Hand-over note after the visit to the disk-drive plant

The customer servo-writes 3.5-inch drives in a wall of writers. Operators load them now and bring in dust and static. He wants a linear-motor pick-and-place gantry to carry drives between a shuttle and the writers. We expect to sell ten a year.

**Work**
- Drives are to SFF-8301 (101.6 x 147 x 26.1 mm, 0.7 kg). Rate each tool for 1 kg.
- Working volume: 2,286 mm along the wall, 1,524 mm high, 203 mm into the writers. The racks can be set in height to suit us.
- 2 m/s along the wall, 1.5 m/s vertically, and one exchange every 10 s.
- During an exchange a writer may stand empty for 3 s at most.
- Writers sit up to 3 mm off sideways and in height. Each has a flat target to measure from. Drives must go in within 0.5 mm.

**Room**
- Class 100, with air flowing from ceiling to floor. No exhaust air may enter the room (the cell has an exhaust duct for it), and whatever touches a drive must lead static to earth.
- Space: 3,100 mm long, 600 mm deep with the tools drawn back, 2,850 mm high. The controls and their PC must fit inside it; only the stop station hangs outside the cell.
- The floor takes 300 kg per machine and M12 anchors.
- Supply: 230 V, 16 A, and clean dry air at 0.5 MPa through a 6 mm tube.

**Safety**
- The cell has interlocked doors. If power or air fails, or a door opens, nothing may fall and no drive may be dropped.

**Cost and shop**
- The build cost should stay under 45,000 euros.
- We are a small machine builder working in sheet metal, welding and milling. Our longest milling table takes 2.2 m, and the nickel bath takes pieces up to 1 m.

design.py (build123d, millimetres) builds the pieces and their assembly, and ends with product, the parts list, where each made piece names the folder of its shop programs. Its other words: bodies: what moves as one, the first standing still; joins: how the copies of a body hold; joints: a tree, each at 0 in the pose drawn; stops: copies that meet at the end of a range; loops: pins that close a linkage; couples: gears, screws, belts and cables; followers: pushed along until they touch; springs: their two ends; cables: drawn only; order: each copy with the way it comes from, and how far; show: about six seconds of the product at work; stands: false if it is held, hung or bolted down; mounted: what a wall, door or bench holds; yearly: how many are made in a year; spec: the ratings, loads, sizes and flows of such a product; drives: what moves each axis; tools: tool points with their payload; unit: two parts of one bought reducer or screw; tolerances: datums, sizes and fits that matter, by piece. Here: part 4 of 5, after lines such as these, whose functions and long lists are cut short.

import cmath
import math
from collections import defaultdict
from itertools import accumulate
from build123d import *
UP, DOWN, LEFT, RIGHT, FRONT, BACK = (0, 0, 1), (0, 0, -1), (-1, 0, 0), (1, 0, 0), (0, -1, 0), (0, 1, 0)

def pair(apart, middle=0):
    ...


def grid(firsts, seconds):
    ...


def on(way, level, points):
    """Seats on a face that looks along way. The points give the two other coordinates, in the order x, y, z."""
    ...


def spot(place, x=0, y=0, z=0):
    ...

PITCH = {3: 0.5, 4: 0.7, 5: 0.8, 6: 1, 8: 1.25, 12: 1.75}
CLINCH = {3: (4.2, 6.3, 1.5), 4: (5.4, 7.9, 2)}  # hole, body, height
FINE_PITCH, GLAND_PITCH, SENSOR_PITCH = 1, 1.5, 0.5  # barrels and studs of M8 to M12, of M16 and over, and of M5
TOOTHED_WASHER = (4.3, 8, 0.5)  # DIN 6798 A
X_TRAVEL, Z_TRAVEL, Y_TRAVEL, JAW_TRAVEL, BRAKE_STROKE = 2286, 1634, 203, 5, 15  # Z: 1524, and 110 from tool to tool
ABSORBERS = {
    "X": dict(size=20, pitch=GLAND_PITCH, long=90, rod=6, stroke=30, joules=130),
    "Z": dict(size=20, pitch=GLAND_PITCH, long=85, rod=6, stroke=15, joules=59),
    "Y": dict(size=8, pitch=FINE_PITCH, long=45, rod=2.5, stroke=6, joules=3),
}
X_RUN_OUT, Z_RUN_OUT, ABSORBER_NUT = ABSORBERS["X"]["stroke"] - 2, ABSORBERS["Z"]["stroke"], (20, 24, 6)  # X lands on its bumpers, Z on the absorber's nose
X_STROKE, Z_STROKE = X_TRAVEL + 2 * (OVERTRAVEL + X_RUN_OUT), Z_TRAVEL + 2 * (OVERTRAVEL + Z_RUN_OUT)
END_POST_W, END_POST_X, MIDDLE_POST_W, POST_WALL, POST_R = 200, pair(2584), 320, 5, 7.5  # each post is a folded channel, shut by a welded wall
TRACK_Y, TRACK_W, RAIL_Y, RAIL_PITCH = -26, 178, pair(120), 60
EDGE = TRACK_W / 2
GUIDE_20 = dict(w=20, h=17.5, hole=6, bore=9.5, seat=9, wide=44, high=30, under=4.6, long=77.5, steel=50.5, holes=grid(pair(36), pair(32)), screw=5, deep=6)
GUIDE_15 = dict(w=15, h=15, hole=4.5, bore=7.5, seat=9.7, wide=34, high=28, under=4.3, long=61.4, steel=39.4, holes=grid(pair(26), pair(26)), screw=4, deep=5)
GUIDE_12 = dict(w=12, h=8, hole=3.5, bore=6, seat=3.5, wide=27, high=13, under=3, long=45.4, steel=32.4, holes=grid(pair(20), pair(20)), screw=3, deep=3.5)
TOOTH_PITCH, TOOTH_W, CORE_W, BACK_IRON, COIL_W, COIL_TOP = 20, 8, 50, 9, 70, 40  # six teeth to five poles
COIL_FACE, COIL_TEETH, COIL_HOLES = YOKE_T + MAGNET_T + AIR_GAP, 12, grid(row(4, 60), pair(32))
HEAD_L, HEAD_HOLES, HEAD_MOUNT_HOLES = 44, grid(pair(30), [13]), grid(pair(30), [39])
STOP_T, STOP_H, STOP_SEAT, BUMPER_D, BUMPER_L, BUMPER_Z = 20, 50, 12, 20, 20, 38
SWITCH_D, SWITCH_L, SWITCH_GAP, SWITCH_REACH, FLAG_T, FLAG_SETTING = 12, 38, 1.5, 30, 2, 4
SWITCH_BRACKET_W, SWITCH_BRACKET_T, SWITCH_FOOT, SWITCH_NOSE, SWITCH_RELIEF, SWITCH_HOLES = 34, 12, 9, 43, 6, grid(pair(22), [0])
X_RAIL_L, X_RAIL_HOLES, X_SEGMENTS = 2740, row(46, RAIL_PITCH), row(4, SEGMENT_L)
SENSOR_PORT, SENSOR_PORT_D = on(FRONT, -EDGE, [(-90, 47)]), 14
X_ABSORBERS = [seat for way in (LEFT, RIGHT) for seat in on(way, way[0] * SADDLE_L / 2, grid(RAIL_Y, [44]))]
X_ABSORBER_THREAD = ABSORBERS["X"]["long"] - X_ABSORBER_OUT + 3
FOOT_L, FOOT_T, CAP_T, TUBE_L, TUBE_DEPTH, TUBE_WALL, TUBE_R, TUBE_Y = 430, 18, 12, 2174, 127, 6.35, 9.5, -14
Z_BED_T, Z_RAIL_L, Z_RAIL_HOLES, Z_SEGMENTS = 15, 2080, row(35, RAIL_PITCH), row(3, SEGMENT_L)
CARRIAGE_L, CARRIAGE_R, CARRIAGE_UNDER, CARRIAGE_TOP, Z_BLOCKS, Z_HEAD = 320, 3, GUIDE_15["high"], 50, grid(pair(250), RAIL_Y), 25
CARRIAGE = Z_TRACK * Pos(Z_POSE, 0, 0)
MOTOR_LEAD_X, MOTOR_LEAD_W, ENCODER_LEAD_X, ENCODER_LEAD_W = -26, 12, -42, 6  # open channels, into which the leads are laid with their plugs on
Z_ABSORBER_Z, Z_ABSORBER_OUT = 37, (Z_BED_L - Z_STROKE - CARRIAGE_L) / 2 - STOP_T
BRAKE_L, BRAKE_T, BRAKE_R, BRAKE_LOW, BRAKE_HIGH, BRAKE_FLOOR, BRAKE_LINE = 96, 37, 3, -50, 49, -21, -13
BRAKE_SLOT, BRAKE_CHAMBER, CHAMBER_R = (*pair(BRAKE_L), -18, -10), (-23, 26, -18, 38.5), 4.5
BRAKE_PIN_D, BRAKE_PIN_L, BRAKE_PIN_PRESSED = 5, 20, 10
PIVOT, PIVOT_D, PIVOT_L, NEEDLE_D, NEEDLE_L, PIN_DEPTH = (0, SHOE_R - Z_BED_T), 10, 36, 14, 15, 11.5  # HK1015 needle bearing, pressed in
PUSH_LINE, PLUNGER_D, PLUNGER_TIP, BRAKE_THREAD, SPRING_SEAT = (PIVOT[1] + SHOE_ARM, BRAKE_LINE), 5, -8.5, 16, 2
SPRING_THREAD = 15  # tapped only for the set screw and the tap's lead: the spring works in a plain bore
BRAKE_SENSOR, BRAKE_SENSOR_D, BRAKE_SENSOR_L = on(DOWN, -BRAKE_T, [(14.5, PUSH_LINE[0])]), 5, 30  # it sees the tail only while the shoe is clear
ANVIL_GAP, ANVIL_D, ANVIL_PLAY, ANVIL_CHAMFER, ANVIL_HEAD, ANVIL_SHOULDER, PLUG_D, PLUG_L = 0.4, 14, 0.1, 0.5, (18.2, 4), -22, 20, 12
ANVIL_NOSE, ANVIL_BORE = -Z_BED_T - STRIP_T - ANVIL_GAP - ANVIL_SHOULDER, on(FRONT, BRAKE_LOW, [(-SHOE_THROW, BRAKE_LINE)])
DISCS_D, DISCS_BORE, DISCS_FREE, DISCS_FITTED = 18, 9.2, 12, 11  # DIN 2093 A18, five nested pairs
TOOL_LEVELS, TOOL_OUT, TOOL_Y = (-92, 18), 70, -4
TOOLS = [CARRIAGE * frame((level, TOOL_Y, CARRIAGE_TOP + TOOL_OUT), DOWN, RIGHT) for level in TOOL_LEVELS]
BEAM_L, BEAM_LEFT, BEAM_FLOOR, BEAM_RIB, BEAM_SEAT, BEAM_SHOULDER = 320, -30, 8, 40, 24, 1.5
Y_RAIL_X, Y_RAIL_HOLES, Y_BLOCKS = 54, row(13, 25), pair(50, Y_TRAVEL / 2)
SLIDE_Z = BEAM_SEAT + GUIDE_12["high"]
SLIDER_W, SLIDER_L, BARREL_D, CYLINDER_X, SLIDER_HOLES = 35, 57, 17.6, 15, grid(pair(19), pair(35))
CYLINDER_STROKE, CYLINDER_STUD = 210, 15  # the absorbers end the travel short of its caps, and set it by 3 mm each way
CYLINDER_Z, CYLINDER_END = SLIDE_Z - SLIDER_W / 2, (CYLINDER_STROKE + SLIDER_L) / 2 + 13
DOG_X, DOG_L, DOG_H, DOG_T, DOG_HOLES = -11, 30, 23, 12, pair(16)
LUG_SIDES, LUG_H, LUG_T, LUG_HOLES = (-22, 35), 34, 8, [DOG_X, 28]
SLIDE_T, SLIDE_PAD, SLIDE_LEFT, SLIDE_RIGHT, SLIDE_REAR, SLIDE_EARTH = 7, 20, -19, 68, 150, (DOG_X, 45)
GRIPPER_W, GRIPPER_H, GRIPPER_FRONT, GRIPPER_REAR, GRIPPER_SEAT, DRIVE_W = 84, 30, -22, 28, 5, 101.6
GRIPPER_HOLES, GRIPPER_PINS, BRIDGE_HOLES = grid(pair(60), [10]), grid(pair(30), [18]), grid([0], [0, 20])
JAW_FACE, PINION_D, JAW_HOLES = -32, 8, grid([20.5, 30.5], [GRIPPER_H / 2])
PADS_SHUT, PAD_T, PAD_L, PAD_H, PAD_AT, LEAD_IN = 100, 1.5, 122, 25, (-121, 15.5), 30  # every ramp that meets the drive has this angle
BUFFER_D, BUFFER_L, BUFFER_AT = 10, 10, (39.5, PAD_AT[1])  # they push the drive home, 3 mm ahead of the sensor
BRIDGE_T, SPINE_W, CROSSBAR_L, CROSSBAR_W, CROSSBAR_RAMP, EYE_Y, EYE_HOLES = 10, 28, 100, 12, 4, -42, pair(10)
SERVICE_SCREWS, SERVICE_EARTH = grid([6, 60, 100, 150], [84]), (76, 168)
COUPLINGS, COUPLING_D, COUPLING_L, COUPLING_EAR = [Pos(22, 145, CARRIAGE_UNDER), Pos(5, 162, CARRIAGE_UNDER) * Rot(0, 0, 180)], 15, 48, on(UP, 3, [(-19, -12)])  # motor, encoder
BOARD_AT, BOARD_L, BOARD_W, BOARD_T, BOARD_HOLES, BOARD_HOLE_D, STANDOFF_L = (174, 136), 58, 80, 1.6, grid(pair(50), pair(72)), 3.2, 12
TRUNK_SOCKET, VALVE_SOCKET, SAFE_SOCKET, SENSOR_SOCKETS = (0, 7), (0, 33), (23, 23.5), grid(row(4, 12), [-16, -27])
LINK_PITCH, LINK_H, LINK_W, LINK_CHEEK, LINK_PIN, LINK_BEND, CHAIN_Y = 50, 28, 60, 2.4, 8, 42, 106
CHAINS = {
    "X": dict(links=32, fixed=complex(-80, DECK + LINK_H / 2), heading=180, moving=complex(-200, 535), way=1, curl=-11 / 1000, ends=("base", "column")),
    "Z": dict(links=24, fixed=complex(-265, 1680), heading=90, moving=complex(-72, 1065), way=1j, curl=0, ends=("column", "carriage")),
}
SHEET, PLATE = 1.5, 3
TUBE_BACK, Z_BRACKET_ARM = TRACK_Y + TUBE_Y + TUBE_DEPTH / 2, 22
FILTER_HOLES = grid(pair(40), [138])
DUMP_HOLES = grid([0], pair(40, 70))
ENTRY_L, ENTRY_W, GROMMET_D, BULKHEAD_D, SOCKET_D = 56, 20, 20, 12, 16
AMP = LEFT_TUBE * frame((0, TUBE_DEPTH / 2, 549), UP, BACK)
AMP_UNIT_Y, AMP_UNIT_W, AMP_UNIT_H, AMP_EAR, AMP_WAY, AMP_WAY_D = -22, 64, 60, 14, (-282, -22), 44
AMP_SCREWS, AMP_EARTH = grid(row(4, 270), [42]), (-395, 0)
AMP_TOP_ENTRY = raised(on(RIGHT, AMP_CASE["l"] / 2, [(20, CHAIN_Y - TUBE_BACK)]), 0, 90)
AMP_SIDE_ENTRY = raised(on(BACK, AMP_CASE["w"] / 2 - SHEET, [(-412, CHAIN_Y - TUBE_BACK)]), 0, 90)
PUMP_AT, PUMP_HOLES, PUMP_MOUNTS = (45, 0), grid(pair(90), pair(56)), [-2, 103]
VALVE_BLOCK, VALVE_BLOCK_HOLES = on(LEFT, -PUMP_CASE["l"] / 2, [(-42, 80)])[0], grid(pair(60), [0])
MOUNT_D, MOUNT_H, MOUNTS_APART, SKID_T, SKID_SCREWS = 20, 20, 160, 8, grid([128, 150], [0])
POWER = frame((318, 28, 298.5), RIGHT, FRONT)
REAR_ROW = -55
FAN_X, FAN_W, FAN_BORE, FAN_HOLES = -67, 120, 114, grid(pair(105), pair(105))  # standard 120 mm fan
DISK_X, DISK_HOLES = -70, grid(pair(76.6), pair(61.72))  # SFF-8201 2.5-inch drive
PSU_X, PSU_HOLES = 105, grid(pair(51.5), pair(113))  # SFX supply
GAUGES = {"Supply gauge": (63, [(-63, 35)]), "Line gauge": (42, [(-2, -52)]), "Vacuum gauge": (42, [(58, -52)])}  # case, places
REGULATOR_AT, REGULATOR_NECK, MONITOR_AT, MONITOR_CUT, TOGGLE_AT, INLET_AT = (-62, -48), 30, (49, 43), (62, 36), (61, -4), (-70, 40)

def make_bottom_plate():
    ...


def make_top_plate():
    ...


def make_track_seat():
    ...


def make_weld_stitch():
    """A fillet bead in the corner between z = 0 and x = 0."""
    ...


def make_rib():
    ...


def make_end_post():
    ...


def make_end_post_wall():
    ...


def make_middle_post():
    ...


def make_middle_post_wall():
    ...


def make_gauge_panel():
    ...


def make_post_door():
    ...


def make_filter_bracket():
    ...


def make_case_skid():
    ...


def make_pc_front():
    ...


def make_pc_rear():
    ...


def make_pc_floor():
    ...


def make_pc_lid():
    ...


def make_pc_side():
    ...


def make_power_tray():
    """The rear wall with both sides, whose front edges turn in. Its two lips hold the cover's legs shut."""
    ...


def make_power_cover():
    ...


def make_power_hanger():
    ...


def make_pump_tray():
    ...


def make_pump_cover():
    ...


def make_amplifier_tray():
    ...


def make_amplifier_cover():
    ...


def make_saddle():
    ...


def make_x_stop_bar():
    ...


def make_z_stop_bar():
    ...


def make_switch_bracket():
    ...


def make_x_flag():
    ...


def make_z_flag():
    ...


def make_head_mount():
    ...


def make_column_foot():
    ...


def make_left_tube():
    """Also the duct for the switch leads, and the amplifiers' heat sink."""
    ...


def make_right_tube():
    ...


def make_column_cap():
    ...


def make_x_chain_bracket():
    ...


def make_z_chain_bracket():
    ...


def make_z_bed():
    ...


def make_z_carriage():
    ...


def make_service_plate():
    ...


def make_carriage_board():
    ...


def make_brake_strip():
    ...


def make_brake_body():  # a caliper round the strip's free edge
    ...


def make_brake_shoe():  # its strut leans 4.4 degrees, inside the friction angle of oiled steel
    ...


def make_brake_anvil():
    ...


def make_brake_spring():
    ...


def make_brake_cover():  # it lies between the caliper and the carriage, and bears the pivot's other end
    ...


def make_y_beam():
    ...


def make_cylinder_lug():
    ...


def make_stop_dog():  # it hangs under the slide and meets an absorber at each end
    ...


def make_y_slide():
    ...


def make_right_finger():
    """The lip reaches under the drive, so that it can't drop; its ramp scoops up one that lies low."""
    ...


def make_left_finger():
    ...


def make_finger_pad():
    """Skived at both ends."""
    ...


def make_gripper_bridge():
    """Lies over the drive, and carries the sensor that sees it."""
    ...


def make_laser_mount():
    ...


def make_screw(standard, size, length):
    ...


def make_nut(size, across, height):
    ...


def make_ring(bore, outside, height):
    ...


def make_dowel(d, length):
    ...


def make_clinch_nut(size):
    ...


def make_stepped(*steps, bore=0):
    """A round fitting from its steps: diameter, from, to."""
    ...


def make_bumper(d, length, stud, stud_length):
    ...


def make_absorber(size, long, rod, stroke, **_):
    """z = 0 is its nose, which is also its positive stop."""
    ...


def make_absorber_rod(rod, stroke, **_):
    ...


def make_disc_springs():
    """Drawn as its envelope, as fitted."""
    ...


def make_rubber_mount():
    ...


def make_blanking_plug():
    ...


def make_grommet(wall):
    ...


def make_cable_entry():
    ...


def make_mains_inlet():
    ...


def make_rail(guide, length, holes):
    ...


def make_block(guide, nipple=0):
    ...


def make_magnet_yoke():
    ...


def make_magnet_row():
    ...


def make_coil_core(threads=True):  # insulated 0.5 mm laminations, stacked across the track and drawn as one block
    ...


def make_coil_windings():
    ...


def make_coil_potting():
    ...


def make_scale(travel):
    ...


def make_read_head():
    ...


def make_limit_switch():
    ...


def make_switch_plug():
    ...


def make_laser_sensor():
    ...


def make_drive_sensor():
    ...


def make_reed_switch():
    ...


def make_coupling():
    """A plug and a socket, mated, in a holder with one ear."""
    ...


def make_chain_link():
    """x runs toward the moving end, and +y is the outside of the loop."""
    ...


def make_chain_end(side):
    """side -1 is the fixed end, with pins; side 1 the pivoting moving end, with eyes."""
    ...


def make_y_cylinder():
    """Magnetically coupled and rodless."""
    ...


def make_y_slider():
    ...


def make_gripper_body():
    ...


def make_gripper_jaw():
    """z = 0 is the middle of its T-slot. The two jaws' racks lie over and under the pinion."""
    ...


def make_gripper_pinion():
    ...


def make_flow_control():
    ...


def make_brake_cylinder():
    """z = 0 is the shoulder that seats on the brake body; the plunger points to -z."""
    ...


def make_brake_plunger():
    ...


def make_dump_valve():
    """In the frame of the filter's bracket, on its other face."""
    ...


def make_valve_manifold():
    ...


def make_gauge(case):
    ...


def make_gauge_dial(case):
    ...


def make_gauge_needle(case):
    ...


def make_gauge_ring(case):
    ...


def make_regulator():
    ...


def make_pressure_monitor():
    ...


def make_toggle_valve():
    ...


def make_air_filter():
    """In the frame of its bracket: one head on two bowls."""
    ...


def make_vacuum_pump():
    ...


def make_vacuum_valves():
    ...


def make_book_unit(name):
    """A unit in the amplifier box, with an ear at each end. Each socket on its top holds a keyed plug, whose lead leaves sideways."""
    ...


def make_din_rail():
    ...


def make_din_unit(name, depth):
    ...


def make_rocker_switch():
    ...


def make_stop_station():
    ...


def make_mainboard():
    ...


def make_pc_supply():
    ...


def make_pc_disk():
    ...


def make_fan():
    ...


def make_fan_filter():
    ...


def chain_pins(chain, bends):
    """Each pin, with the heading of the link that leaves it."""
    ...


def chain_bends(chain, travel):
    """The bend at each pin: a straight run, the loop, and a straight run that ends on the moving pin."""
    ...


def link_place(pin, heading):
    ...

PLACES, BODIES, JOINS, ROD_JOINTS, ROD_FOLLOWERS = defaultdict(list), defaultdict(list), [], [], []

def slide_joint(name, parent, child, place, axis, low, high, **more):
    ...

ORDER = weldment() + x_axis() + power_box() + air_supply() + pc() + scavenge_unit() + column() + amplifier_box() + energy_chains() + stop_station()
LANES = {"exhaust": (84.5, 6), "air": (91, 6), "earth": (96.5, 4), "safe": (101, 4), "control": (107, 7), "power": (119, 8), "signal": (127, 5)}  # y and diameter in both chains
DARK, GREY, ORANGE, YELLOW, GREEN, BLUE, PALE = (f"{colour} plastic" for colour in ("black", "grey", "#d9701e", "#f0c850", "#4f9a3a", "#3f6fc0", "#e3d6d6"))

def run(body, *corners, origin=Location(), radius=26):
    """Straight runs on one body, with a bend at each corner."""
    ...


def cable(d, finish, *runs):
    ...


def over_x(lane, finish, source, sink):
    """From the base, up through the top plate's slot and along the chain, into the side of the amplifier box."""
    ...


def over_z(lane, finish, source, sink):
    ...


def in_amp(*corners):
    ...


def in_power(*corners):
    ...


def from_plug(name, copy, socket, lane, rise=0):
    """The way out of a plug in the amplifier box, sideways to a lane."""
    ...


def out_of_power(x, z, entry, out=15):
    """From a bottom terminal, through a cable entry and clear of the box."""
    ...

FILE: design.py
def chain_lines():
    world = {lane: y for lane, (y, _) in LANES.items()}
    deep = {lane: y - TUBE_BACK for lane, y in world.items()}  # in the amplifier box
    across = {lane: y - TRACK_Y for lane, y in world.items()}  # on the carriage
    entry, riser, low = AMP_SIDE_ENTRY[0].position.X, AMP_TOP_ENTRY[0].position.Y, POWER.position.Z + REAR_ROW
    (motor_x, motor_y, axis), (encoder_x, encoder_y, _) = (spot(place, z=COUPLING_D / 2 + 1) for place in COUPLINGS)
    safe_x, safe_y, _ = spot(CARRIAGE.inverse() * PLACES["Carriage board"][0], *SAFE_SOCKET)

    def to_slot(lane, x, z, gland):
        way = out_of_power(x, z, gland)
        return [*way[:-1], (way[-1][0], world[lane], low)]

    def passing(lane):
        return [(entry, riser, deep[lane]), (-300, riser, deep[lane])]

    def to_terminals(lane, socket):
        way = from_plug("Terminal block", 0, socket, 14)
        return [(entry, 32, deep[lane]), (way[0][0], 32, deep[lane]), way[0]]

    def rising(lane, name, copy, socket):
        start = from_plug(name, copy, socket, riser)[0]
        return [start, (start[0], riser, deep[lane])]

    def to_manifold(lane):
        return [(42, across[lane], 42), (42, across[lane], 4), (96, across[lane], 4)]

    return [
        over_x("power", DARK, to_slot("power", -89, 50, -84), to_terminals("power", 0)),
        over_x("control", GREY, to_slot("control", -16, 55, -22), to_terminals("control", 1)),
        over_x("safe", YELLOW, to_slot("safe", -10, 40, -12), passing("safe")),
        over_x("signal", GREY, [(-330, 112, 70), (-330, 140, 70), (-200, 140, 200), (-200, 92, 270), (190, 92, 270), (250, world["signal"], 285)],
               [(entry, 24, deep["signal"]), (-350, 24, deep["signal"]), (-290, 50, deep["signal"]), (381, 50, deep["signal"]), *from_plug("Motion controller", 0, 4, 50)[::-1][1:]]),
        over_x("earth", GREEN, [*in_power((110, -52, 112), (80, -66, 106), (-75, -66, 106), (-75, -59, 22)), (243, world["earth"], low - 4)], [(entry, 0, deep["earth"]), (AMP_EARTH[0], 0, 40), (*AMP_EARTH, 4)]),
        over_x("air", BLUE, [(40, -39, 82), (110, -39, 82), (110, 95, 312), (205, 95, 312), (250, world["air"], 312)], passing("air")),
        over_x("exhaust", PALE, [(297, -214, 64), (297, -180, 64), (225, -140, 100), (225, -50, 100), (248, -15, 100), (248, world["exhaust"], 100)], passing("exhaust")),
        over_z("power", ORANGE, rising("power", "Servo amplifier", 1, 3), [(70, motor_y, 42), (motor_x + COUPLING_L / 2 + 6, motor_y, axis), (motor_x + COUPLING_L / 2, motor_y, axis)]),
        over_z("signal", DARK, rising("signal", "Servo amplifier", 1, 2), [(62, across["signal"], 42), (42, encoder_y, axis), (encoder_x + COUPLING_L / 2, encoder_y, axis)]),
        over_z("control", GREY, rising("control", "Motion controller", 0, 3), [(35, across["control"], 42), (35, across["control"], -18), (174, across["control"], -18), (174, across["control"], 8)]),
        over_z("safe", YELLOW, passing("safe")[1:], [(28, across["safe"], 42), (28, across["safe"], -25), (safe_x, across["safe"], -25), (safe_x, safe_y + 4, -5), (safe_x, safe_y, 10)]),
        over_z("earth", GREEN, [(*AMP_EARTH, 4), (AMP_EARTH[0], 8, 30), (-360, riser, deep["earth"])], [(50, across["earth"], 42), (50, across["earth"], 12), (*SERVICE_EARTH, 12), (*SERVICE_EARTH, 21)]),
        over_z("air", BLUE, passing("air")[1:], to_manifold("air")),
        over_z("exhaust", PALE, passing("exhaust")[1:], to_manifold("exhaust")),
        cable(8, ORANGE, run("carriage", (motor_x - COUPLING_L / 2, motor_y, axis), (MOTOR_LEAD_X, motor_y, axis), (MOTOR_LEAD_X, COIL_W / 2, axis), origin=CARRIAGE)),  # coupling to Z coil
        cable(5, DARK, run("carriage", (encoder_x - COUPLING_L / 2, encoder_y, axis), (ENCODER_LEAD_X, encoder_y, axis), (ENCODER_LEAD_X, 110, 47), (ENCODER_LEAD_X, -104, 47),
                           (ENCODER_LEAD_X, -104, 12), (-20, -81, 12), (Z_HEAD - HEAD_L / 2, -81, 12), origin=CARRIAGE, radius=15)),  # coupling to Z read head
    ]

def amplifier_lines():
    def link(d, finish, first, second, lane, rise=0):
        return cable(d, finish, run("column", *from_plug(*first, lane, rise), *from_plug(*second, lane, rise)[::-1], origin=AMP, radius=18))

    def up_the_tube(dx, dy, plug, lane):
        """From the tube's hollow, through the duct grommet, to a plug."""
        x, y, way = AMP_WAY[0] + dx, AMP_WAY[1] + dy, from_plug(*plug, lane)
        return in_amp((x, y, -TUBE_DEPTH / 2), (x, y, 36), (x, lane, 36), (way[1][0], lane, 36), *way[::-1])

    terminals, x_amplifier, z_amplifier, controller = ("Terminal block", 0), ("Servo amplifier", 0), ("Servo amplifier", 1), ("Motion controller", 0)
    return [
        cable(8, ORANGE, run("column", (-278, -26, 420), (-300, -26, 420), (-300, -26, 640), *up_the_tube(8, 0, (*x_amplifier, 1), 34))),  # X coil
        cable(5, DARK, run("column", (-92, -107, 407), (-190, -107, 407), (-215, -100, 419), (-239, -70, 419), (-239, -70, 600), *up_the_tube(8, 9, (*x_amplifier, 2), 42), radius=15)),  # X encoder
        cable(5, YELLOW, run("column", (-294, -171.5, 415), (-268, -171.5, 415), (-252, -210, 430), (-226, -219, 432), (-203, -203, 430), (-204, -175, 429), (-233, -149, 441),
                             (-237.7, -140, 442), (-237.7, -62, 442), (-243, -62, 620), *up_the_tube(-6, -9, (*terminals, 2), 30))),  # limit switches
        cable(5, YELLOW, run("column", (4, -171.5, 415), (-25, -171.5, 415), (-80, -172, 385), (-160, -170, 410), radius=45), run("column", (-185, -162, 422), (-232.3, -150, 442), (-232.3, -60, 442), (-237, -60, 620), *up_the_tube(-6, -3, (*terminals, 2), 36), radius=18)),
        cable(5, YELLOW, run("column", (-49, -169.5, 487), (-49, -169.5, 415), (-160, -169.5, 405), (-215, -150, 470), radius=55), run("column", (-230, -142, 490), (-247, -132, 511), (-247, -75, 511), (-250, -75, 620), *up_the_tube(-6, 3, (*terminals, 2), 42), radius=18)),
        cable(5, YELLOW, run("column", (-49, -169.5, 2633), (-49, -169.5, 2667), (-130, -165, 2645), (-247, -135, 2595), (-247, -60, 2595), (-297, -40, 900), *up_the_tube(-6, 9, (*terminals, 2), 48))),
        cable(4, GREEN, run("column", (*AMP_EARTH, 4), (-400, -30, 30), (-420, -30, 90), (-385, 20, 95), (-385, 20, 112), origin=AMP)),  # to the cover
        link(7, DARK, (*terminals, 0), (*x_amplifier, 0), 32),  # mains to both amplifiers
        link(7, DARK, (*terminals, 0), (*z_amplifier, 0), 40, 8),
        link(4, YELLOW, (*terminals, 1), (*x_amplifier, 3), 46),  # safe torque off to both
        link(4, YELLOW, (*terminals, 1), (*z_amplifier, 1), 51),
        link(6, GREY, (*terminals, 2), (*controller, 1), 46, 10),  # 24 V, limits and the stop signal to the controller
        link(5, GREY, (*controller, 0), (*z_amplifier, 4), 10),  # command bus
        link(5, GREY, (*z_amplifier, 4), (*x_amplifier, 4), 32, 20),
    ]


def carriage_lines():
    def valve(k):
        return (-47, 146, 1048 + 6 * k), (-47, 165 + 4 * k, 1048 + 6 * k)

    def socket(k):
        x, y, z = spot(PLACES["Carriage board"][0], *SENSOR_SOCKETS[k], BOARD_T + 2)
        return (x, y, z), (x + 24, y, z), (x + 24, 160 + 3 * k, z)

    port, sensor, earth = spot(PLACES["Brake cylinder"][0], z=16), spot(PLACES["Brake sensor"][0], z=BRAKE_SENSOR_L), spot(CARRIAGE, *SERVICE_EARTH, 21)
    lines = [
        cable(4, DARK, run("carriage", *valve(0), (port[0], 165, port[2] - 26), (*port[:2], port[2] - 26), port)),  # brake
        cable(2.5, GREY, run("carriage", *socket(7), (-20, 181, sensor[2]), (sensor[0], 150, sensor[2]), sensor)),  # brake sensor
        cable(3, GREY, run("carriage", (*VALVE_SOCKET, 4), (*VALVE_SOCKET, 20), (-26, 26, 20), (-26, 26, 8), (-38, 26, 8), origin=PLACES["Carriage board"][0], radius=10)),  # valves
        cable(4, DARK, run("carriage", *socket(6), (-140, 178, 846), (-140, -60, 846), (-140, -95, 826), (-140, -122.5, 826))),  # laser
    ]
    for n, origin in enumerate(TOOLS):
        z, slide, rear = origin.position.Z, f"slide {n + 1}", 170 + 12 * n
        lug = spot(origin, *SLIDE_EARTH, SLIDE_Z + SLIDE_T + 2)
        lines += [
            cable(4, DARK, run("carriage", *valve(3 * n + 1), (-175, rear, z + 9), (-175, -67, z + 9))),  # out, through its flow control
            cable(4, DARK, run("carriage", (-175, -67, z + 16), (-175, 152, z + CYLINDER_Z), (-135, 152, z + CYLINDER_Z), (-135, 131.5, z + CYLINDER_Z))),
            cable(4, DARK, run("carriage", *valve(3 * n + 2), (-183, rear + 4, z + 10), (-183, -100, z + 10), (-175, -118, z + 10), (-175, -133, z + 10))),  # back
            cable(4, DARK, run("carriage", (-175, -159, z + 12), (-175, -208, z + CYLINDER_Z), (-135, -208, z + CYLINDER_Z), (-135, -191.5, z + CYLINDER_Z))),
            cable(4, DARK, run("carriage", *valve(3 * n + 3), (-183, rear + 8, z + 2), (-183, -112, z + 2), (-209, -112, z + 2), (-209, -93, z + 2)), run(slide, (-178, 45, z + 69), (-178, 8, z + 69))),  # gripper, in a rolling loop
            cable(2.5, DARK, run("carriage", *socket(3 * n), (-183, rear, z + 6), (-183, -110, z + 6), (-204, -110, z + 6), (-204, -93, z + 6)),
                  run(slide, (-172, 50, z + 90), (-172, -46, z + 90), (-168, -57, z + 88), (-150, -57, z + 80), (-150, -65, z + 80))),  # drive sensor
            cable(2, GREEN, run("carriage", earth, (earth[0] + 14, *earth[1:]), (earth[0] + 14, rear - 4, earth[2]), (-183, rear - 4, z - 2), (-183, -110, z - 2), (-200, -110, z - 2), (-200, -93, z - 2)),
                  run(slide, (-176, 50, lug[2] + 6), (lug[0], 22, lug[2] + 2), lug)),  # earth to the slide, and on to each finger
            *[cable(2, GREEN, run(slide, lug, (x, 12, z + 92), (x, -40, z + 92)), run(f"{hand} jaw {n + 1}", (x, -55, z + 92), (x, -62, z + 92))) for hand, x in (("left", -185), ("right", -120))],
            cable(2.5, GREY, run("carriage", *socket(3 * n + 1), (-112.5, rear - 15, z + 3), (-112.5, 83.5, z + 3))),  # stroke sensors
            cable(2.5, GREY, run("carriage", *socket(3 * n + 2), (-112.5, rear - 15, z + 11), (-112.5, -80, z + 11), (-113, -105, z + 3), (-113, -119.5, z + 3))),
        ]
    return lines


# ---------------------------------------------------------------- what is made, what is bought, and how it moves

def made(material, finish, *names, **more):
    return {name: {"folder": name.lower().replace(" ", "_"), "material": material, "finish": finish, **more} for name in names}


def bought(name, material, finish, grams, *threads):
    return {"bought": name, "material": material, "finish": finish, "grams": grams, "threads": [one for thread in threads for one in thread]}


def female(seats, size, depth, pitch=None):
    return [{"male": False, "d": size, "pitch": pitch or PITCH[size], "from": spot(seat), "to": spot(seat, 0, 0, -depth)} for seat in seats]


def male(size, start, end, pitch=None):
    return [{"male": True, "d": size, "pitch": pitch or PITCH[size], "from": (0, 0, start), "to": (0, 0, end)}]


def guide_pieces(axis, name, guide, rail_grams, block_grams):
    return {
        f"{axis} rail": bought(name, "bearing steel 100Cr6", "steel", rail_grams),
        f"{axis} block": bought(name, "bearing steel 100Cr6", "steel", block_grams, female(on(UP, guide["high"], guide["holes"]), guide["screw"], guide["deep"])),
    }


def motor_pieces(axis):
    name = "iron-core linear servo motor 230 V, 400 N at 4.5 A, 1000 N peak, with Hall sensors and thermal switch"
    return {
        f"{axis} magnet yoke": bought(name, "mild steel S235", "dark steel", 2100),
        f"{axis} magnet row": bought(name, "neodymium", "#1b1824 plastic", 700),
        f"{axis} coil core": bought(name, "electrical steel M400-50A", "steel", 130 * COIL_TEETH, female(on(UP, COIL_TOP, COIL_HOLES), 5, 7.5)),
        f"{axis} coil windings": bought(name, "copper", "copper", 75 * COIL_TEETH),
        f"{axis} coil potting": bought(name, "epoxy", "black plastic", 20 * COIL_TEETH),
    }


def absorber_pieces(axis, grams, rod_grams):
    kind = ABSORBERS[axis]
    name = "hydraulic shock absorber M{size}x{pitch}, stroke {stroke}, {joules} J, spring return".format(**kind)
    return {
        f"{axis} absorber": bought(name, "steel C45", "nickel", grams, male(kind["size"], 0, -kind["long"], kind["pitch"])),
        f"{axis} absorber rod": bought(name, "stainless steel 420", "chrome", rod_grams),
    }


def gauge_pieces(name, span, grams):
    case = GAUGES[name][0]
    gauge = f"panel pressure gauge {case} mm, {span} MPa"
    return {
        name: bought(gauge, "stainless steel 304", "#d5dde2 paint", grams, male(case, 0, -22, 1.5)),
        f"{name} dial": bought(gauge, "aluminium 5052-H32", "#dff0f5 paint", 5),
        f"{name} needle": bought(gauge, "aluminium 5052-H32", "black paint", 0.2),
        f"{name} ring": bought(f"ring nut M{case}x1.5", "PA6-GF30", "black plastic", 7, female([Pos(0, 0, 6)], case, 6, 1.5)),
    }


def tool_joints(n, origin):
    jaws = spot(origin, 0, GRIPPER_FRONT + 9, SLIDE_Z + SLIDE_PAD + GRIPPER_H / 2)
    return [
        slide_joint(f"Y{n}", "carriage", f"slide {n}", spot(origin, Y_RAIL_X, Y_TRAVEL / 2, SLIDE_Z), FRONT, 0, Y_TRAVEL),
        slide_joint(f"grip {n}", f"slide {n}", f"right jaw {n}", jaws, RIGHT, 0, JAW_TRAVEL),
        {"name": f"pinion {n}", "type": "hinge", "on": f"slide {n}", "moves": f"pinion {n}", "at": jaws, "axis": BACK},
        slide_joint(f"grip {n} left", f"slide {n}", f"left jaw {n}", jaws, LEFT, 0, JAW_TRAVEL),
    ]


def chain_joints(axis):
    chain = CHAINS[axis]
    bends = chain_bends(chain, 0)
    return [
        {"name": f"{axis} pin {k + 1}", "type": "hinge", "on": f"{axis} link {k}" if k else chain["ends"][0], "moves": f"{axis} link {k + 1}",
         "at": spot(link_place(*pin)), "axis": BACK, "range": [-bend, LINK_BEND - bend], "limp": True}
        for k, (pin, bend) in enumerate(zip(chain_pins(chain, bends), bends))
    ]


def traverse(start, end, seconds):
    """X and Z run together from one station to the next, while their chains roll on link by link."""
    count = math.ceil(max(abs(b - a) for a, b in zip(start, end)) / LINK_PITCH)
    steps = []
    for k in range(1, count + 1):
        move = {axis: a + (b - a) * k / count for axis, a, b in zip(CHAINS, start, end)}
        for axis, chain in CHAINS.items():
            move |= {f"{axis} pin {n}": now - drawn for n, (now, drawn) in enumerate(zip(chain_bends(chain, move[axis]), chain_bends(chain, 0)[:-1]), 1)}
        steps.append({"move": move, "seconds": seconds / count, "steady": True})
    return steps


def copies(piece, shape):
    return [place * shape for place in PLACES[piece]]


SCREW_STANDARDS = {"Cap screw": "ISO4762", "Button screw": "ISO7380", "Set screw": "ISO4026"}
# Screws that clamp less than their diameter are bought with a nylon locking patch, which needs no liquid in the clean zone
PATCHED = [f"Button screw M{size}" for size in ("3x6", "3x8", "4x6", "4x8", "4x10", "6x8")] + [f"Cap screw M{size}" for size in ("4x10", "4x12", "5x10", "5x12", "8x20")]


def screws(piece):
    kind, _, size = piece.rpartition(" M")
    return copies(piece, make_screw(SCREW_STANDARDS[kind], *map(int, size.split("x"))))


ALLOY, SHEET_ALLOY = "aluminium 6061-T6", "aluminium 5052-H32"
CHAMPAGNE, CLEAR, BLACK = "#a5928a anodised aluminium", "aluminium", "#1c1a20 anodised"
PLATED = "#d2cfce nickel"  # it leads static away from the drive
FRAME_PAINT = "#a5928a paint"  # static-dissipative epoxy: the weldments are too long for a nickel bath
CHAIN = "energy chain with snap-open lids, dissipative, 50 x 23 inside, pitch 50, ends with strain relief"
Y_CYLINDER = "magnetically coupled rodless air cylinder, cleanroom, bore 16, stroke 210"
GRIPPER = "parallel gripper with spring-closed air cylinder, rack and pinion, 5 mm a jaw, 60 N"
BRAKE_CYLINDER = "cartridge air cylinder M16x1.5, bore 10, stroke 15, spring return"
STOP_STATION = "control station 24 V with two-channel emergency stop button and reset button, on a 5 m lead"
HOLDING = (DRIVE_W - PADS_SHUT) / 2
BRAKE_LIFT, SHUTTLE, WRITER, WRITER_LOAD = (0, 12), (-550, -150), (650, 850), (650, 850 + TOOL_LEVELS[1] - TOOL_LEVELS[0])

if __name__ == "__main__":
    assembly = Compound(children=[
        *copies("Bottom plate", make_bottom_plate()),  # Bottom plate
        *copies("End post", make_end_post()),  # End post
        *copies("End post wall", make_end_post_wall()),  # End post wall
        *copies("Middle post", make_middle_post()),  # Middle post
        *copies("Middle post wall", make_middle_post_wall()),  # Middle post wall
        *copies("Rib", make_rib()),  # Rib
        *copies("Top plate", make_top_plate()),  # Top plate
        *copies("Weld stitch", make_weld_stitch()),  # Weld stitch
        *copies("Track seat", make_track_seat()),  # Track seat
        *copies("Dowel 6x16", make_dowel(6, 16)),  # Dowel 6x16
        *copies("X rail", make_rail(GUIDE_20, X_RAIL_L, X_RAIL_HOLES)),  # X rail
        *copies("X magnet yoke", make_magnet_yoke()),  # X magnet yoke
        *copies("X magnet row", make_magnet_row()),  # X magnet row
        *copies("X scale", make_scale(X_STROKE)),  # X scale
        *copies("Saddle", make_saddle()),  # Saddle
        *copies("X coil core", make_coil_core()),  # X coil core
        *copies("X coil windings", make_coil_windings()),  # X coil windings
        *copies("X coil potting", make_coil_potting()),  # X coil potting
        *copies("X block", make_block(GUIDE_20, nipple=8)),  # X block
        *copies("Head mount", make_head_mount()),  # Head mount
        *copies("Read head", make_read_head()),  # Read head
        *copies("Dowel 8x24", make_dowel(8, 24)),  # Dowel 8x24
        *copies("Sleeve grommet", make_stepped((SENSOR_PORT_D + 0.5, -12, 0), (18, 0, 2), bore=11)),  # Sleeve grommet
        *copies("X absorber", make_absorber(**ABSORBERS["X"])),  # X absorber
        *copies("X absorber rod", make_absorber_rod(**ABSORBERS["X"])),  # X absorber rod
        *copies("Absorber nut", make_nut(*ABSORBER_NUT)),  # Absorber nut
        *copies("Switch bracket", make_switch_bracket()),  # Switch bracket
        *copies("Limit switch", make_limit_switch()),  # Limit switch
        *copies("Thin nut M12", make_nut(12, 18, 6)),  # Thin nut M12
        *copies("Switch plug", make_switch_plug()),  # Switch plug
        *copies("Dowel 6x20", make_dowel(6, 20)),  # Dowel 6x20
        *copies("X stop bar", make_x_stop_bar()),  # X stop bar
        *copies("Bumper", make_bumper(BUMPER_D, BUMPER_L, 6, 10)),  # Bumper
        *copies("X flag", make_x_flag()),  # X flag
        *copies("Power tray", make_power_tray()),  # Power tray
        *copies("Clinch nut M3", make_clinch_nut(3)),  # Clinch nut M3
        *copies("Clinch nut M4", make_clinch_nut(4)),  # Clinch nut M4
        *copies("Earth stud", make_stepped((4, 0, 12))),  # Earth stud
        *copies("Toothed washer", make_ring(*TOOTHED_WASHER)),  # Toothed washer
        *copies("Earth nut", make_nut(4, 7, 3.2)),  # Earth nut
        *copies("DIN rail", make_din_rail()),  # DIN rail
        *copies("Rocker switch", make_rocker_switch()),  # Rocker switch
        *copies("Cable entry", make_cable_entry()),  # Cable entry
        *copies("Mains inlet", make_mains_inlet()),  # Mains inlet
        *copies("Lock nut M16", make_nut(SOCKET_D, 20, 4)),  # Lock nut M16
        *copies("Stop circuit socket", make_stepped((SOCKET_D, -10, 0), (20, 0, 4), (12, 4, 14))),  # Stop circuit socket
        *copies("Mains filter", make_din_unit("Mains filter", depth=90)),  # Mains filter
        *copies("Power supply", make_din_unit("Power supply", depth=110)),  # Power supply
        *copies("Safety relay", make_din_unit("Safety relay", depth=100)),  # Safety relay
        *copies("Contactor", make_din_unit("Contactor", depth=80)),  # Contactor
        *copies("Power cover", make_power_cover()),  # Power cover
        *copies("Power hanger", make_power_hanger()),  # Power hanger
        *copies("Stop station", make_stop_station()),  # Stop station
        *copies("Stop button", make_stepped((SOCKET_D, -12, 0), (21, 0, 8), (32, 8, 20))),  # Stop button
        *copies("Reset button", make_stepped((SOCKET_D, -12, 0), (21, 0, 6), (15, 6, 8))),  # Reset button
        *copies("Grommet", make_grommet(POST_WALL)),  # Grommet
        *copies("Earth screw", make_screw("ISO7380", 4, 8)),  # Earth screw
        *copies("Filter bracket", make_filter_bracket()),  # Filter bracket
        *copies("Dump valve", make_dump_valve()),  # Dump valve
        *copies("Air filter", make_air_filter()),  # Air filter
        *copies("Gauge panel", make_gauge_panel()),  # Gauge panel
        *copies("Supply gauge", make_gauge(GAUGES["Supply gauge"][0])),  # Supply gauge
        *copies("Supply gauge dial", make_gauge_dial(GAUGES["Supply gauge"][0])),  # Supply gauge dial
        *copies("Supply gauge needle", make_gauge_needle(GAUGES["Supply gauge"][0])),  # Supply gauge needle
        *copies("Supply gauge ring", make_gauge_ring(GAUGES["Supply gauge"][0])),  # Supply gauge ring
        *copies("Line gauge", make_gauge(GAUGES["Line gauge"][0])),  # Line gauge
        *copies("Line gauge dial", make_gauge_dial(GAUGES["Line gauge"][0])),  # Line gauge dial
        *copies("Line gauge needle", make_gauge_needle(GAUGES["Line gauge"][0])),  # Line gauge needle
        *copies("Line gauge ring", make_gauge_ring(GAUGES["Line gauge"][0])),  # Line gauge ring
        *copies("Vacuum gauge", make_gauge(GAUGES["Vacuum gauge"][0])),  # Vacuum gauge
        *copies("Vacuum gauge dial", make_gauge_dial(GAUGES["Vacuum gauge"][0])),  # Vacuum gauge dial
        *copies("Vacuum gauge needle", make_gauge_needle(GAUGES["Vacuum gauge"][0])),  # Vacuum gauge needle
        *copies("Vacuum gauge ring", make_gauge_ring(GAUGES["Vacuum gauge"][0])),  # Vacuum gauge ring
        *copies("Regulator", make_regulator()),  # Regulator
        *copies("Regulator ring", make_ring(REGULATOR_NECK, 36, 6)),  # Regulator ring
        *copies("Shut-off valve", make_toggle_valve()),  # Shut-off valve
        *copies("Pressure monitor", make_pressure_monitor()),  # Pressure monitor
        *copies("Post door", make_post_door()),  # Post door
        *copies("Bulkhead fitting", make_stepped((BULKHEAD_D, -14, 0), (16, 0, 12), bore=6)),  # Bulkhead fitting
        *copies("PC floor", make_pc_floor()),  # PC floor
        *copies("Standoff", make_ring(3, CLINCH[3][0], STANDOFF_L)),  # Standoff
        *copies("PC mainboard", make_mainboard()),  # PC mainboard
        *copies("PC disk", make_pc_disk()),  # PC disk
        *copies("PC rear", make_pc_rear()),  # PC rear
        *copies("PC supply", make_pc_supply()),  # PC supply
        *copies("PC front", make_pc_front()),  # PC front
        *copies("Fan", make_fan()),  # Fan
        *copies("Fan filter", make_fan_filter()),  # Fan filter
        *copies("PC lid", make_pc_lid()),  # PC lid
        *copies("PC button", make_stepped((BULKHEAD_D, -14, 0), (18, 0, 1.5), (10, 1.5, 3))),  # PC button
        *copies("PC side", make_pc_side()),  # PC side
        *copies("Case skid", make_case_skid()),  # Case skid
        *copies("Rubber mount", make_rubber_mount()),  # Rubber mount
        *copies("Pump tray", make_pump_tray()),  # Pump tray
        *copies("Vacuum valves", make_vacuum_valves()),  # Vacuum valves
        *copies("Vacuum pump", make_vacuum_pump()),  # Vacuum pump
        *copies("Pump cover", make_pump_cover()),  # Pump cover
        *copies("Column foot", make_column_foot()),  # Column foot
        *copies("Left tube", make_left_tube()),  # Left tube
        *copies("Right tube", make_right_tube()),  # Right tube
        *copies("Column cap", make_column_cap()),  # Column cap
        *copies("Z bed", make_z_bed()),  # Z bed
        *copies("Z rail", make_rail(GUIDE_15, Z_RAIL_L, Z_RAIL_HOLES)),  # Z rail
        *copies("Z magnet yoke", make_magnet_yoke()),  # Z magnet yoke
        *copies("Z magnet row", make_magnet_row()),  # Z magnet row
        *copies("Z scale", make_scale(Z_STROKE)),  # Z scale
        *copies("Brake strip", make_brake_strip()),  # Brake strip
        *copies("Z carriage", make_z_carriage()),  # Z carriage
        *copies("Z coil core", make_coil_core()),  # Z coil core
        *copies("Z coil windings", make_coil_windings()),  # Z coil windings
        *copies("Z coil potting", make_coil_potting()),  # Z coil potting
        *copies("Z block", make_block(GUIDE_15, nipple=8)),  # Z block
        *copies("Z flag", make_z_flag()),  # Z flag
        *copies("Dowel 4x14", make_dowel(4, 14)),  # Dowel 4x14
        *copies("Y beam", make_y_beam()),  # Y beam
        *copies("Y rail", make_rail(GUIDE_12, BEAM_L, Y_RAIL_HOLES)),  # Y rail
        *copies("Reed switch", make_reed_switch()),  # Reed switch
        *copies("Flow control", make_flow_control()),  # Flow control
        *copies("Y block", make_block(GUIDE_12)),  # Y block
        *copies("Y cylinder", make_y_cylinder()),  # Y cylinder
        *copies("Y slider", make_y_slider()),  # Y slider
        *copies("Cylinder lug", make_cylinder_lug()),  # Cylinder lug
        *copies("Thin nut M10", make_nut(10, 16, 5)),  # Thin nut M10
        *copies("Y absorber", make_absorber(**ABSORBERS["Y"])),  # Y absorber
        *copies("Y absorber rod", make_absorber_rod(**ABSORBERS["Y"])),  # Y absorber rod
        *copies("Thin nut M8", make_nut(8, 13, 4)),  # Thin nut M8
        *copies("Y slide", make_y_slide()),  # Y slide
        *copies("Stop dog", make_stop_dog()),  # Stop dog
        *copies("Gripper pinion", make_gripper_pinion()),  # Gripper pinion
        *copies("Gripper body", make_gripper_body()),  # Gripper body
        *copies("Gripper jaw", make_gripper_jaw()),  # Gripper jaw
        *copies("Right finger", make_right_finger()),  # Right finger
        *copies("Push buffer", make_bumper(BUFFER_D, BUFFER_L, 4, 8)),  # Push buffer
        *copies("Finger pad", make_finger_pad()),  # Finger pad
        *copies("Left finger", make_left_finger()),  # Left finger
        *copies("Gripper bridge", make_gripper_bridge()),  # Gripper bridge
        *copies("Drive sensor", make_drive_sensor()),  # Drive sensor
        *copies("Laser mount", make_laser_mount()),  # Laser mount
        *copies("Laser sensor", make_laser_sensor()),  # Laser sensor
        *copies("Brake body", make_brake_body()),  # Brake body
        *copies("Brake pivot", make_dowel(PIVOT_D, PIVOT_L)),  # Brake pivot
        *copies("Brake anvil", make_brake_anvil()),  # Brake anvil
        *copies("Disc springs", make_disc_springs()),  # Disc springs
        *copies("Spring plug", make_screw("ISO4026", PLUG_D, PLUG_L)),  # Spring plug
        *copies("Brake shoe", make_brake_shoe()),  # Brake shoe
        *copies("Needle bearing", make_ring(PIVOT_D + 0.04, NEEDLE_D, NEEDLE_L)),  # Needle bearing
        *copies("Brake spring", make_brake_spring()),  # Brake spring
        *copies("Brake cylinder", make_brake_cylinder()),  # Brake cylinder
        *copies("Brake plunger", make_brake_plunger()),  # Brake plunger
        *copies("Brake sensor", make_stepped((BRAKE_SENSOR_D, 0, BRAKE_SENSOR_L))),  # Brake sensor
        *copies("Thin nut M5", make_nut(5, 8, 2.5)),  # Thin nut M5
        *copies("Brake cover", make_brake_cover()),  # Brake cover
        *copies("Dowel 5x20", make_dowel(BRAKE_PIN_D, BRAKE_PIN_L)),  # Dowel 5x20
        *copies("Service plate", make_service_plate()),  # Service plate
        *copies("Lead coupling", make_coupling()),  # Lead coupling
        *copies("Valve manifold", make_valve_manifold()),  # Valve manifold
        *copies("Carriage board", make_carriage_board()),  # Carriage board
        *copies("Chain moving end", make_chain_end(1)),  # Chain moving end
        *copies("Z stop bar", make_z_stop_bar()),  # Z stop bar
        *copies("Z absorber", make_absorber(**ABSORBERS["Z"])),  # Z absorber
        *copies("Z absorber rod", make_absorber_rod(**ABSORBERS["Z"])),  # Z absorber rod
        *copies("Blanking plug", make_blanking_plug()),  # Blanking plug
        *copies("Tube grommet", make_grommet(TUBE_WALL)),  # Tube grommet
        *copies("Duct grommet", make_stepped((AMP_WAY_D + 2, -TUBE_WALL - 2, -TUBE_WALL), (AMP_WAY_D, -TUBE_WALL, 0), (AMP_WAY_D + 3, 0, 2), bore=38)),  # Duct grommet
        *copies("Amplifier tray", make_amplifier_tray()),  # Amplifier tray
        *copies("Terminal block", make_book_unit("Terminal block")),  # Terminal block
        *copies("Servo amplifier", make_book_unit("Servo amplifier")),  # Servo amplifier
        *copies("Motion controller", make_book_unit("Motion controller")),  # Motion controller
        *copies("Amplifier cover", make_amplifier_cover()),  # Amplifier cover
        *copies("Chain fixed end", make_chain_end(-1)),  # Chain fixed end
        *copies("X chain bracket", make_x_chain_bracket()),  # X chain bracket
        *copies("Z chain bracket", make_z_chain_bracket()),  # Z chain bracket
        *copies("Chain link", make_chain_link()),  # Chain link
        *screws("Button screw M3x6"),  # Button screw M3x6
        *screws("Button screw M3x8"),  # Button screw M3x8
        *screws("Button screw M3x12"),  # Button screw M3x12
        *screws("Button screw M4x6"),  # Button screw M4x6
        *screws("Button screw M4x8"),  # Button screw M4x8
        *screws("Button screw M4x10"),  # Button screw M4x10
        *screws("Button screw M4x16"),  # Button screw M4x16
        *screws("Button screw M6x8"),  # Button screw M6x8
        *screws("Cap screw M3x10"),  # Cap screw M3x10
        *screws("Cap screw M4x10"),  # Cap screw M4x10
        *screws("Cap screw M4x12"),  # Cap screw M4x12
        *screws("Cap screw M4x16"),  # Cap screw M4x16
        *screws("Cap screw M4x20"),  # Cap screw M4x20
        *screws("Cap screw M4x35"),  # Cap screw M4x35
        *screws("Cap screw M4x40"),  # Cap screw M4x40
        *screws("Cap screw M5x10"),  # Cap screw M5x10
        *screws("Cap screw M5x12"),  # Cap screw M5x12
        *screws("Cap screw M5x20"),  # Cap screw M5x20
        *screws("Cap screw M5x25"),  # Cap screw M5x25
        *screws("Cap screw M5x35"),  # Cap screw M5x35
        *screws("Cap screw M5x55"),  # Cap screw M5x55
        *screws("Cap screw M6x18"),  # Cap screw M6x18
        *screws("Cap screw M8x20"),  # Cap screw M8x20
        *screws("Cap screw M8x30"),  # Cap screw M8x30
        *screws("Cap screw M8x50"),  # Cap screw M8x50
        *screws("Cap screw M8x55"),  # Cap screw M8x55
        *screws("Set screw M12x12"),  # Set screw M12x12
    ])

product = {
    "name": "Linear-motor pick-and-place gantry for disk drives",
    "yearly": 10,
    "pieces": {
        **made(ALLOY, FRAME_PAINT, "Bottom plate", "Top plate", "Rib", "Column foot", "Left tube", "Right tube", "Column cap"),
        **made(SHEET_ALLOY, FRAME_PAINT, "End post", "End post wall", "Middle post", "Middle post wall"),
        **made(ALLOY, CHAMPAGNE, "Z bed", "X stop bar"),
        **made(ALLOY, CHAMPAGNE, "Saddle", threads=female(X_ABSORBERS, ABSORBERS["X"]["size"], X_ABSORBER_THREAD, GLAND_PITCH)),
        **made(ALLOY, "#77707a anodised aluminium", "Z carriage"),
        **made(ALLOY, CLEAR, "Switch bracket", threads=female(on(UP, SWITCH_BRACKET_T, [(0, -SWITCH_REACH)]), SWITCH_D, SWITCH_BRACKET_T - SWITCH_RELIEF, FINE_PITCH)),
        **made(ALLOY, CLEAR, "Service plate", "Case skid"),
        **made(ALLOY, CLEAR, "Cylinder lug", threads=female(on(UP, LUG_T, [(DOG_X, CYLINDER_Z)]), ABSORBERS["Y"]["size"], LUG_T, FINE_PITCH)),
        **made(ALLOY, PLATED, "Y slide", threads=female(on(UP, SLIDE_T, [SLIDE_EARTH]), 4, SLIDE_T)),
        **made(ALLOY, PLATED, "Right finger", "Left finger", "Gripper bridge"),
        **made(ALLOY, BLACK, "Y beam", "Laser mount"),
        **made(ALLOY, CHAMPAGNE, "Z stop bar", threads=female(on(RIGHT, STOP_T / 2, [(0, Z_ABSORBER_Z)]), ABSORBERS["Z"]["size"], STOP_T, GLAND_PITCH)),
        **made(SHEET_ALLOY, CHAMPAGNE, "Gauge panel", "Post door", "Power tray", "Power cover", "X chain bracket", "Z chain bracket"),
        **made(SHEET_ALLOY, CLEAR, "Amplifier tray", "Amplifier cover", "Head mount", "Filter bracket", "Power hanger"),
        **made(SHEET_ALLOY, "#aeb4c8 paint", "PC front", "PC rear", "PC floor", "PC lid", "PC side"),
        **made(SHEET_ALLOY, "#cfc8cc paint", "Pump tray", "Pump cover"),
        **made("stainless spring steel 301", "stainless steel", "Brake strip", "X flag", "Z flag"),
        **made(ALLOY, CLEAR, "Brake body", threads=[
            *female(on(LEFT, -BRAKE_L / 2, [PUSH_LINE]), BRAKE_THREAD, BRAKE_L / 2 + BRAKE_CHAMBER[0], GLAND_PITCH),
            *female(on(RIGHT, BRAKE_L / 2, [PUSH_LINE]), 12, SPRING_THREAD),
            *female(ANVIL_BORE, PLUG_D, PLUG_L + 4, GLAND_PITCH),
            *female(BRAKE_SENSOR, BRAKE_SENSOR_D, BRAKE_T + BRAKE_FLOOR, SENSOR_PITCH),
        ]),
        **made("tool steel O1", "blackened steel", "Brake shoe", "Brake anvil"),
        **made("stainless steel 304", "stainless steel", "Brake cover", "Brake spring", "Stop dog"),
        **made("rubber NBR", "#d9cfcf rubber", "Finger pad"),  # a static-dissipative compound
        **made("FR4", "green", "Carriage board"),
        **guide_pieces("X", "linear guide HG20, profile rail with sealed ball blocks", GUIDE_20, 6050, 300),
        **guide_pieces("Z", "linear guide HG15, profile rail with sealed ball blocks", GUIDE_15, 3010, 180),
        **guide_pieces("Y", "linear guide MGN12, miniature rail with long ball blocks", GUIDE_12, 208, 54),
        **motor_pieces("X"),
        **motor_pieces("Z"),
        **absorber_pieces("X", 170, 10),
        **absorber_pieces("Z", 155, 6),
        **absorber_pieces("Y", 13, 1),
        "Absorber nut": bought("lock nut M20x1.5, 24 across flats", "steel C45", "nickel", 9, female([Pos(0, 0, ABSORBER_NUT[2])], *ABSORBER_NUT[::2], GLAND_PITCH)),
        "Track seat": bought("mineral-filled casting resin for machine beds", "epoxy resin", "#77707a plastic", 1600),
        "Weld stitch": bought("TIG filler ER5356", SHEET_ALLOY, "#cfc2b4 paint", 1.5),
        "X scale": bought("self-adhesive steel tape scale, 20 um pitch, 2406 long", "stainless steel 304", "#66727a steel", 45),
        "Z scale": bought("self-adhesive steel tape scale, 20 um pitch, 1728 long", "stainless steel 304", "#66727a steel", 32),
        "Read head": bought("optical linear encoder read head 5 V, 1 um, with index", "aluminium A380", "black paint", 45, female(on(FRONT, -EDGE, HEAD_HOLES), 3, 7)),
        "Limit switch": bought("inductive proximity sensor M12x1, 4 mm range, 24 V, normally closed", "brass C360", "chrome", 25, male(SWITCH_D, 0, SWITCH_L, FINE_PITCH)),
        "Switch plug": bought("right-angle M12 cordset plug", "PVC", "#f0c850 plastic", 15, female(on(DOWN, -8, [(0, 0)]), SWITCH_D, 8, FINE_PITCH)),
        "Bumper": bought("polyurethane buffer 20 x 20 with M6 stud", "TPU", "black rubber", 12, male(6, 0, -10)),
        "Push buffer": bought("rubber buffer 10 x 10 with M4 stud, dissipative", "rubber NBR", "black rubber", 2, male(4, 0, -8)),
        "Chain link": bought(CHAIN, "PA6-GF30", "#211c2a plastic", 30),
        "Chain fixed end": bought(CHAIN, "PA6-GF30", "#211c2a plastic", 22),
        "Chain moving end": bought(CHAIN, "PA6-GF30", "#211c2a plastic", 22),
        "Y cylinder": bought(Y_CYLINDER, "stainless steel 304", "stainless steel", 170, *[male(10, end, end + math.copysign(CYLINDER_STUD, end), FINE_PITCH) for end in pair(2 * CYLINDER_END)]),
        "Y slider": bought(Y_CYLINDER, ALLOY, CLEAR, 160, female(on(UP, SLIDER_W / 2, SLIDER_HOLES), 4, 6.5)),
        "Gripper body": bought(GRIPPER, ALLOY, BLACK, 240, female(on(UP, GRIPPER_H, BRIDGE_HOLES), 4, 8)),
        "Gripper jaw": bought(GRIPPER, "stainless steel 420", "steel", 60, female(on(FRONT, JAW_FACE, [(x, 0) for x, _ in JAW_HOLES]), 4, 8)),
        "Gripper pinion": bought(GRIPPER, "stainless steel 420", "steel", 3.5),
        "Brake cylinder": bought(BRAKE_CYLINDER, "brass C360", "nickel", 45, male(BRAKE_THREAD, 0, -24, GLAND_PITCH)),
        "Brake plunger": bought(BRAKE_CYLINDER, "stainless steel 420", "steel", 7),
        "Brake sensor": bought("inductive proximity sensor M5x0.5, 1 mm range, 24 V", "stainless steel 304", "stainless steel", 4, male(BRAKE_SENSOR_D, 0, BRAKE_SENSOR_L, SENSOR_PITCH)),
        "Needle bearing": bought("drawn-cup needle bearing HK1015", "bearing steel 100Cr6", "steel", 6),

        "Disc springs": bought(f"disc springs DIN 2093 A18, five nested pairs, {DISCS_FREE} free and 1700 N at {DISCS_FITTED}", "spring steel", "blackened steel", 15),
        "Spring plug": bought("flat-point set screw M20x1.5 x 12", "alloy steel 42CrMo4", "blackened steel", 22, male(PLUG_D, 0, -PLUG_L, GLAND_PITCH)),
        "Lead coupling": bought("keyed in-line plug and socket 250 V 12 A, with screw-down holder", "PA6-GF30", "black plastic", 25),
        "Flow control": bought("in-line one-way flow control for 4 mm tube", "PBT-GF30", "#4a55b4 plastic", 12),
        "Reed switch": bought("cylinder position sensor 24 V", "PBT-GF30", "black plastic", 4),
        "Drive sensor": bought("miniature photoelectric sensor 24 V", "PBT-GF30", "black plastic", 8, female(on(UP, 0, grid(EYE_HOLES, [0])), 3, 6)),
        "Laser sensor": bought("laser distance sensor 24 V, 100 to 400 mm, analogue output", "aluminium A380", "black paint", 110),
        "Valve manifold": bought("manifold with three 5/2 and two 5/3 exhaust-centre solenoid valves 24 V 0.4 W", ALLOY, "light grey plastic", 210),
        "Dump valve": bought("soft-start and dump valve 3/2, normally closed, 24 V 2 W, with spool monitor and push-in elbow on its exhaust", "aluminium A380", "#17608f paint", 220, female(on(RIGHT, -PLATE, DUMP_HOLES), 4, 9)),
        **gauge_pieces("Supply gauge", "0 to 1", 130),
        **gauge_pieces("Line gauge", "0 to 1", 65),
        **gauge_pieces("Vacuum gauge", "-0.1 to 0", 65),
        "Regulator": bought("panel air regulator, 0.05 to 0.7 MPa", "aluminium A380", "#e6e6dc plastic", 160, male(REGULATOR_NECK, 0, 11, 1.5)),
        "Regulator ring": bought("ring nut M30x1.5", "PA6-GF30", "light grey plastic", 4, female([Pos(0, 0, 6)], REGULATOR_NECK, 6, 1.5)),
        "Shut-off valve": bought("3/2 toggle air valve, panel mount", "brass C360", "black plastic", 45, male(BULKHEAD_D, 0, 11, FINE_PITCH)),
        "Pressure monitor": bought("digital pressure sensor 24 V, clip-in panel mount", "PBT-GF30", "#2f6aa6 plastic", 70),
        "Air filter": bought("two-stage air filter, 5 um and 0.01 um", "aluminium A380", "#17608f paint", 420, female(on(LEFT, 0, FILTER_HOLES), 4, 9)),
        "Bulkhead fitting": bought("push-in bulkhead union M12x1", "brass C360", "nickel", 14, male(BULKHEAD_D, 0, -14, FINE_PITCH)),
        "Vacuum pump": bought("diaphragm vacuum pump 24 V 30 W, 30 l/min", "aluminium A380", "dark grey paint", 1100, female(on(DOWN, 0, PUMP_HOLES), 4, 7.5)),
        "Vacuum valves": bought("vacuum valve block with sensor, normally open, 24 V 3 W", ALLOY, "#3a2c3c plastic", 260, female(on(DOWN, 0, VALVE_BLOCK_HOLES), 4, 8)),
        "Servo amplifier": bought("servo amplifier 230 V, 6 A, 15 A peak, with braking resistor and safe torque off", SHEET_ALLOY, "dark grey paint", 900),
        "Motion controller": bought("two-axis motion controller 24 V 10 W, with Ethernet and I/O", SHEET_ALLOY, "black paint", 550),
        "Terminal block": bought("three-level terminal block 20 A", "PA6 V0", "light grey plastic", 160),
        "DIN rail": bought("top-hat rail EN 60715, 35 x 7.5", "galvanised steel DX51D", "zinc steel", 75),
        "Mains filter": bought("mains filter 230 V 16 A", "PA6 V0", "grey plastic", 350),
        "Power supply": bought("power supply 230 V to 24 V 5 A", "PC V0", "#3c6ea5 plastic", 450),
        "Safety relay": bought("two-channel safety relay 24 V with delayed contacts", "PA6 V0", "yellow plastic", 190),
        "Contactor": bought("contactor 20 A, coil 24 V", "PA6 V0", "dark grey plastic", 230),
        "Stop station": bought(STOP_STATION, "PC V0", "yellow plastic", 190),
        "Stop button": bought(STOP_STATION, "PA6 V0", "red plastic", 25),
        "Reset button": bought(STOP_STATION, "PA6 V0", "blue plastic", 12),
        "Stop circuit socket": bought("eight-pin M12 panel socket", "brass C360", "nickel", 20, male(SOCKET_D, 0, -10, 1.5), male(SWITCH_D, 4, 14, FINE_PITCH)),
        "PC mainboard": bought("Mini-ITX industrial PC board 12 V 35 W", "FR4", "#1f6b3a plastic", 550),
        "PC supply": bought("SFX power supply 230 V to 12 V, 150 W", "galvanised steel DX51D", "zinc steel", 800, female(on(DOWN, 0, PSU_HOLES), 3, 6)),
        "PC button": bought("flat push button 12 mm, 5 V signal", "stainless steel 304", "stainless steel", 8, male(BULKHEAD_D, 0, -14, FINE_PITCH)),
        "PC disk": bought("2.5-inch disk 5 V 2 W", "aluminium A380", "black paint", 100, female(on(DOWN, 0, DISK_HOLES), 3, 5.5)),
        "Fan": bought("fan 120 x 25, 12 V 2 W, with threaded corners", "PBT-GF30", "black plastic", 150, female(on(DOWN, 0, FAN_HOLES), 4, 25)),
        "Fan filter": bought("filter guard for a 120 mm frame", "ABS", "#3d3050 plastic", 45),
        "Rubber mount": bought("rubber mount 20 x 20, M6 stud and M6 insert", "rubber NR", "black rubber", 18, male(6, 0, -7), female([Pos(0, 0, MOUNT_H)], 6, 8)),
        "Grommet": bought("grommet for a 20 hole in a 5 wall", "rubber EPDM", "black rubber", 3),
        "Tube grommet": bought("grommet for a 20 hole in a 1/4 inch wall", "rubber EPDM", "black rubber", 3),
        "Duct grommet": bought("grommet for a 44 hole in a 1/4 inch wall", "rubber EPDM", "black rubber", 6),
        "Sleeve grommet": bought("push-in sleeve grommet for a 14 hole", "rubber EPDM", "black rubber", 1),
        "Cable entry": bought("oblong cable grommet 56 x 20 with strain relief", "rubber EPDM", "black rubber", 5),
        "Blanking plug": bought("blanking plug 16", "LDPE", "grey plastic", 1),
        "Lock nut M16": bought("gland lock nut M16x1.5", "brass C360", "nickel", 4, female([Pos(0, 0, 4)], SOCKET_D, 4, 1.5)),
        "Mains inlet": bought("three-pole mains inlet 230 V 16 A, M16x1.5", "PA6 V0", "black plastic", 18, male(SOCKET_D, 0, -8, 1.5)),
        "Rocker switch": bought("two-pole rocker switch with thermal-magnetic circuit breaker 230 V 16 A", "PA6 V0", "black plastic", 45),
        "Clinch nut M3": {"bought": "CLINCH M3"},
        "Clinch nut M4": {"bought": "CLINCH M4"},
        "Standoff": {"bought": f"STANDOFF M3x{STANDOFF_L}"},
        "Thin nut M5": {"bought": "ISO4035 M5x0.5"},
        "Thin nut M8": {"bought": "ISO4035 M8x1"},
        "Thin nut M10": {"bought": "ISO4035 M10x1"},
        "Thin nut M12": {"bought": "ISO4035 M12x1"},
        "Toothed washer": bought("toothed lock washer DIN 6798 A 4.3", "stainless spring steel 301", "stainless steel", 0.2),
        "Earth screw": {"bought": "ISO7380 M4x8"},
        "Earth stud": {"bought": "STUD M4x12"},
        "Earth nut": {"bought": "ISO4032 M4"},
        "Brake pivot": bought("hardened and ground pin 10 h6 x 36", "bearing steel 100Cr6", "steel", 22),
        **{piece: {"bought": piece.replace("Dowel", "ISO2338")} for piece in PLACES if piece.startswith("Dowel")},
        **{
            piece: {"bought": piece.replace(kind, standard) + " with thread lock patch DIN 267-28" * (piece in PATCHED)}
            for kind, standard in SCREW_STANDARDS.items() for piece in PLACES if piece.startswith(kind)
        },
    },
    "bodies": dict(BODIES),
    "joins": JOINS,  # clinched nuts, studs and standoffs stand as pressed; on moving links, screws without a patch get thread locker
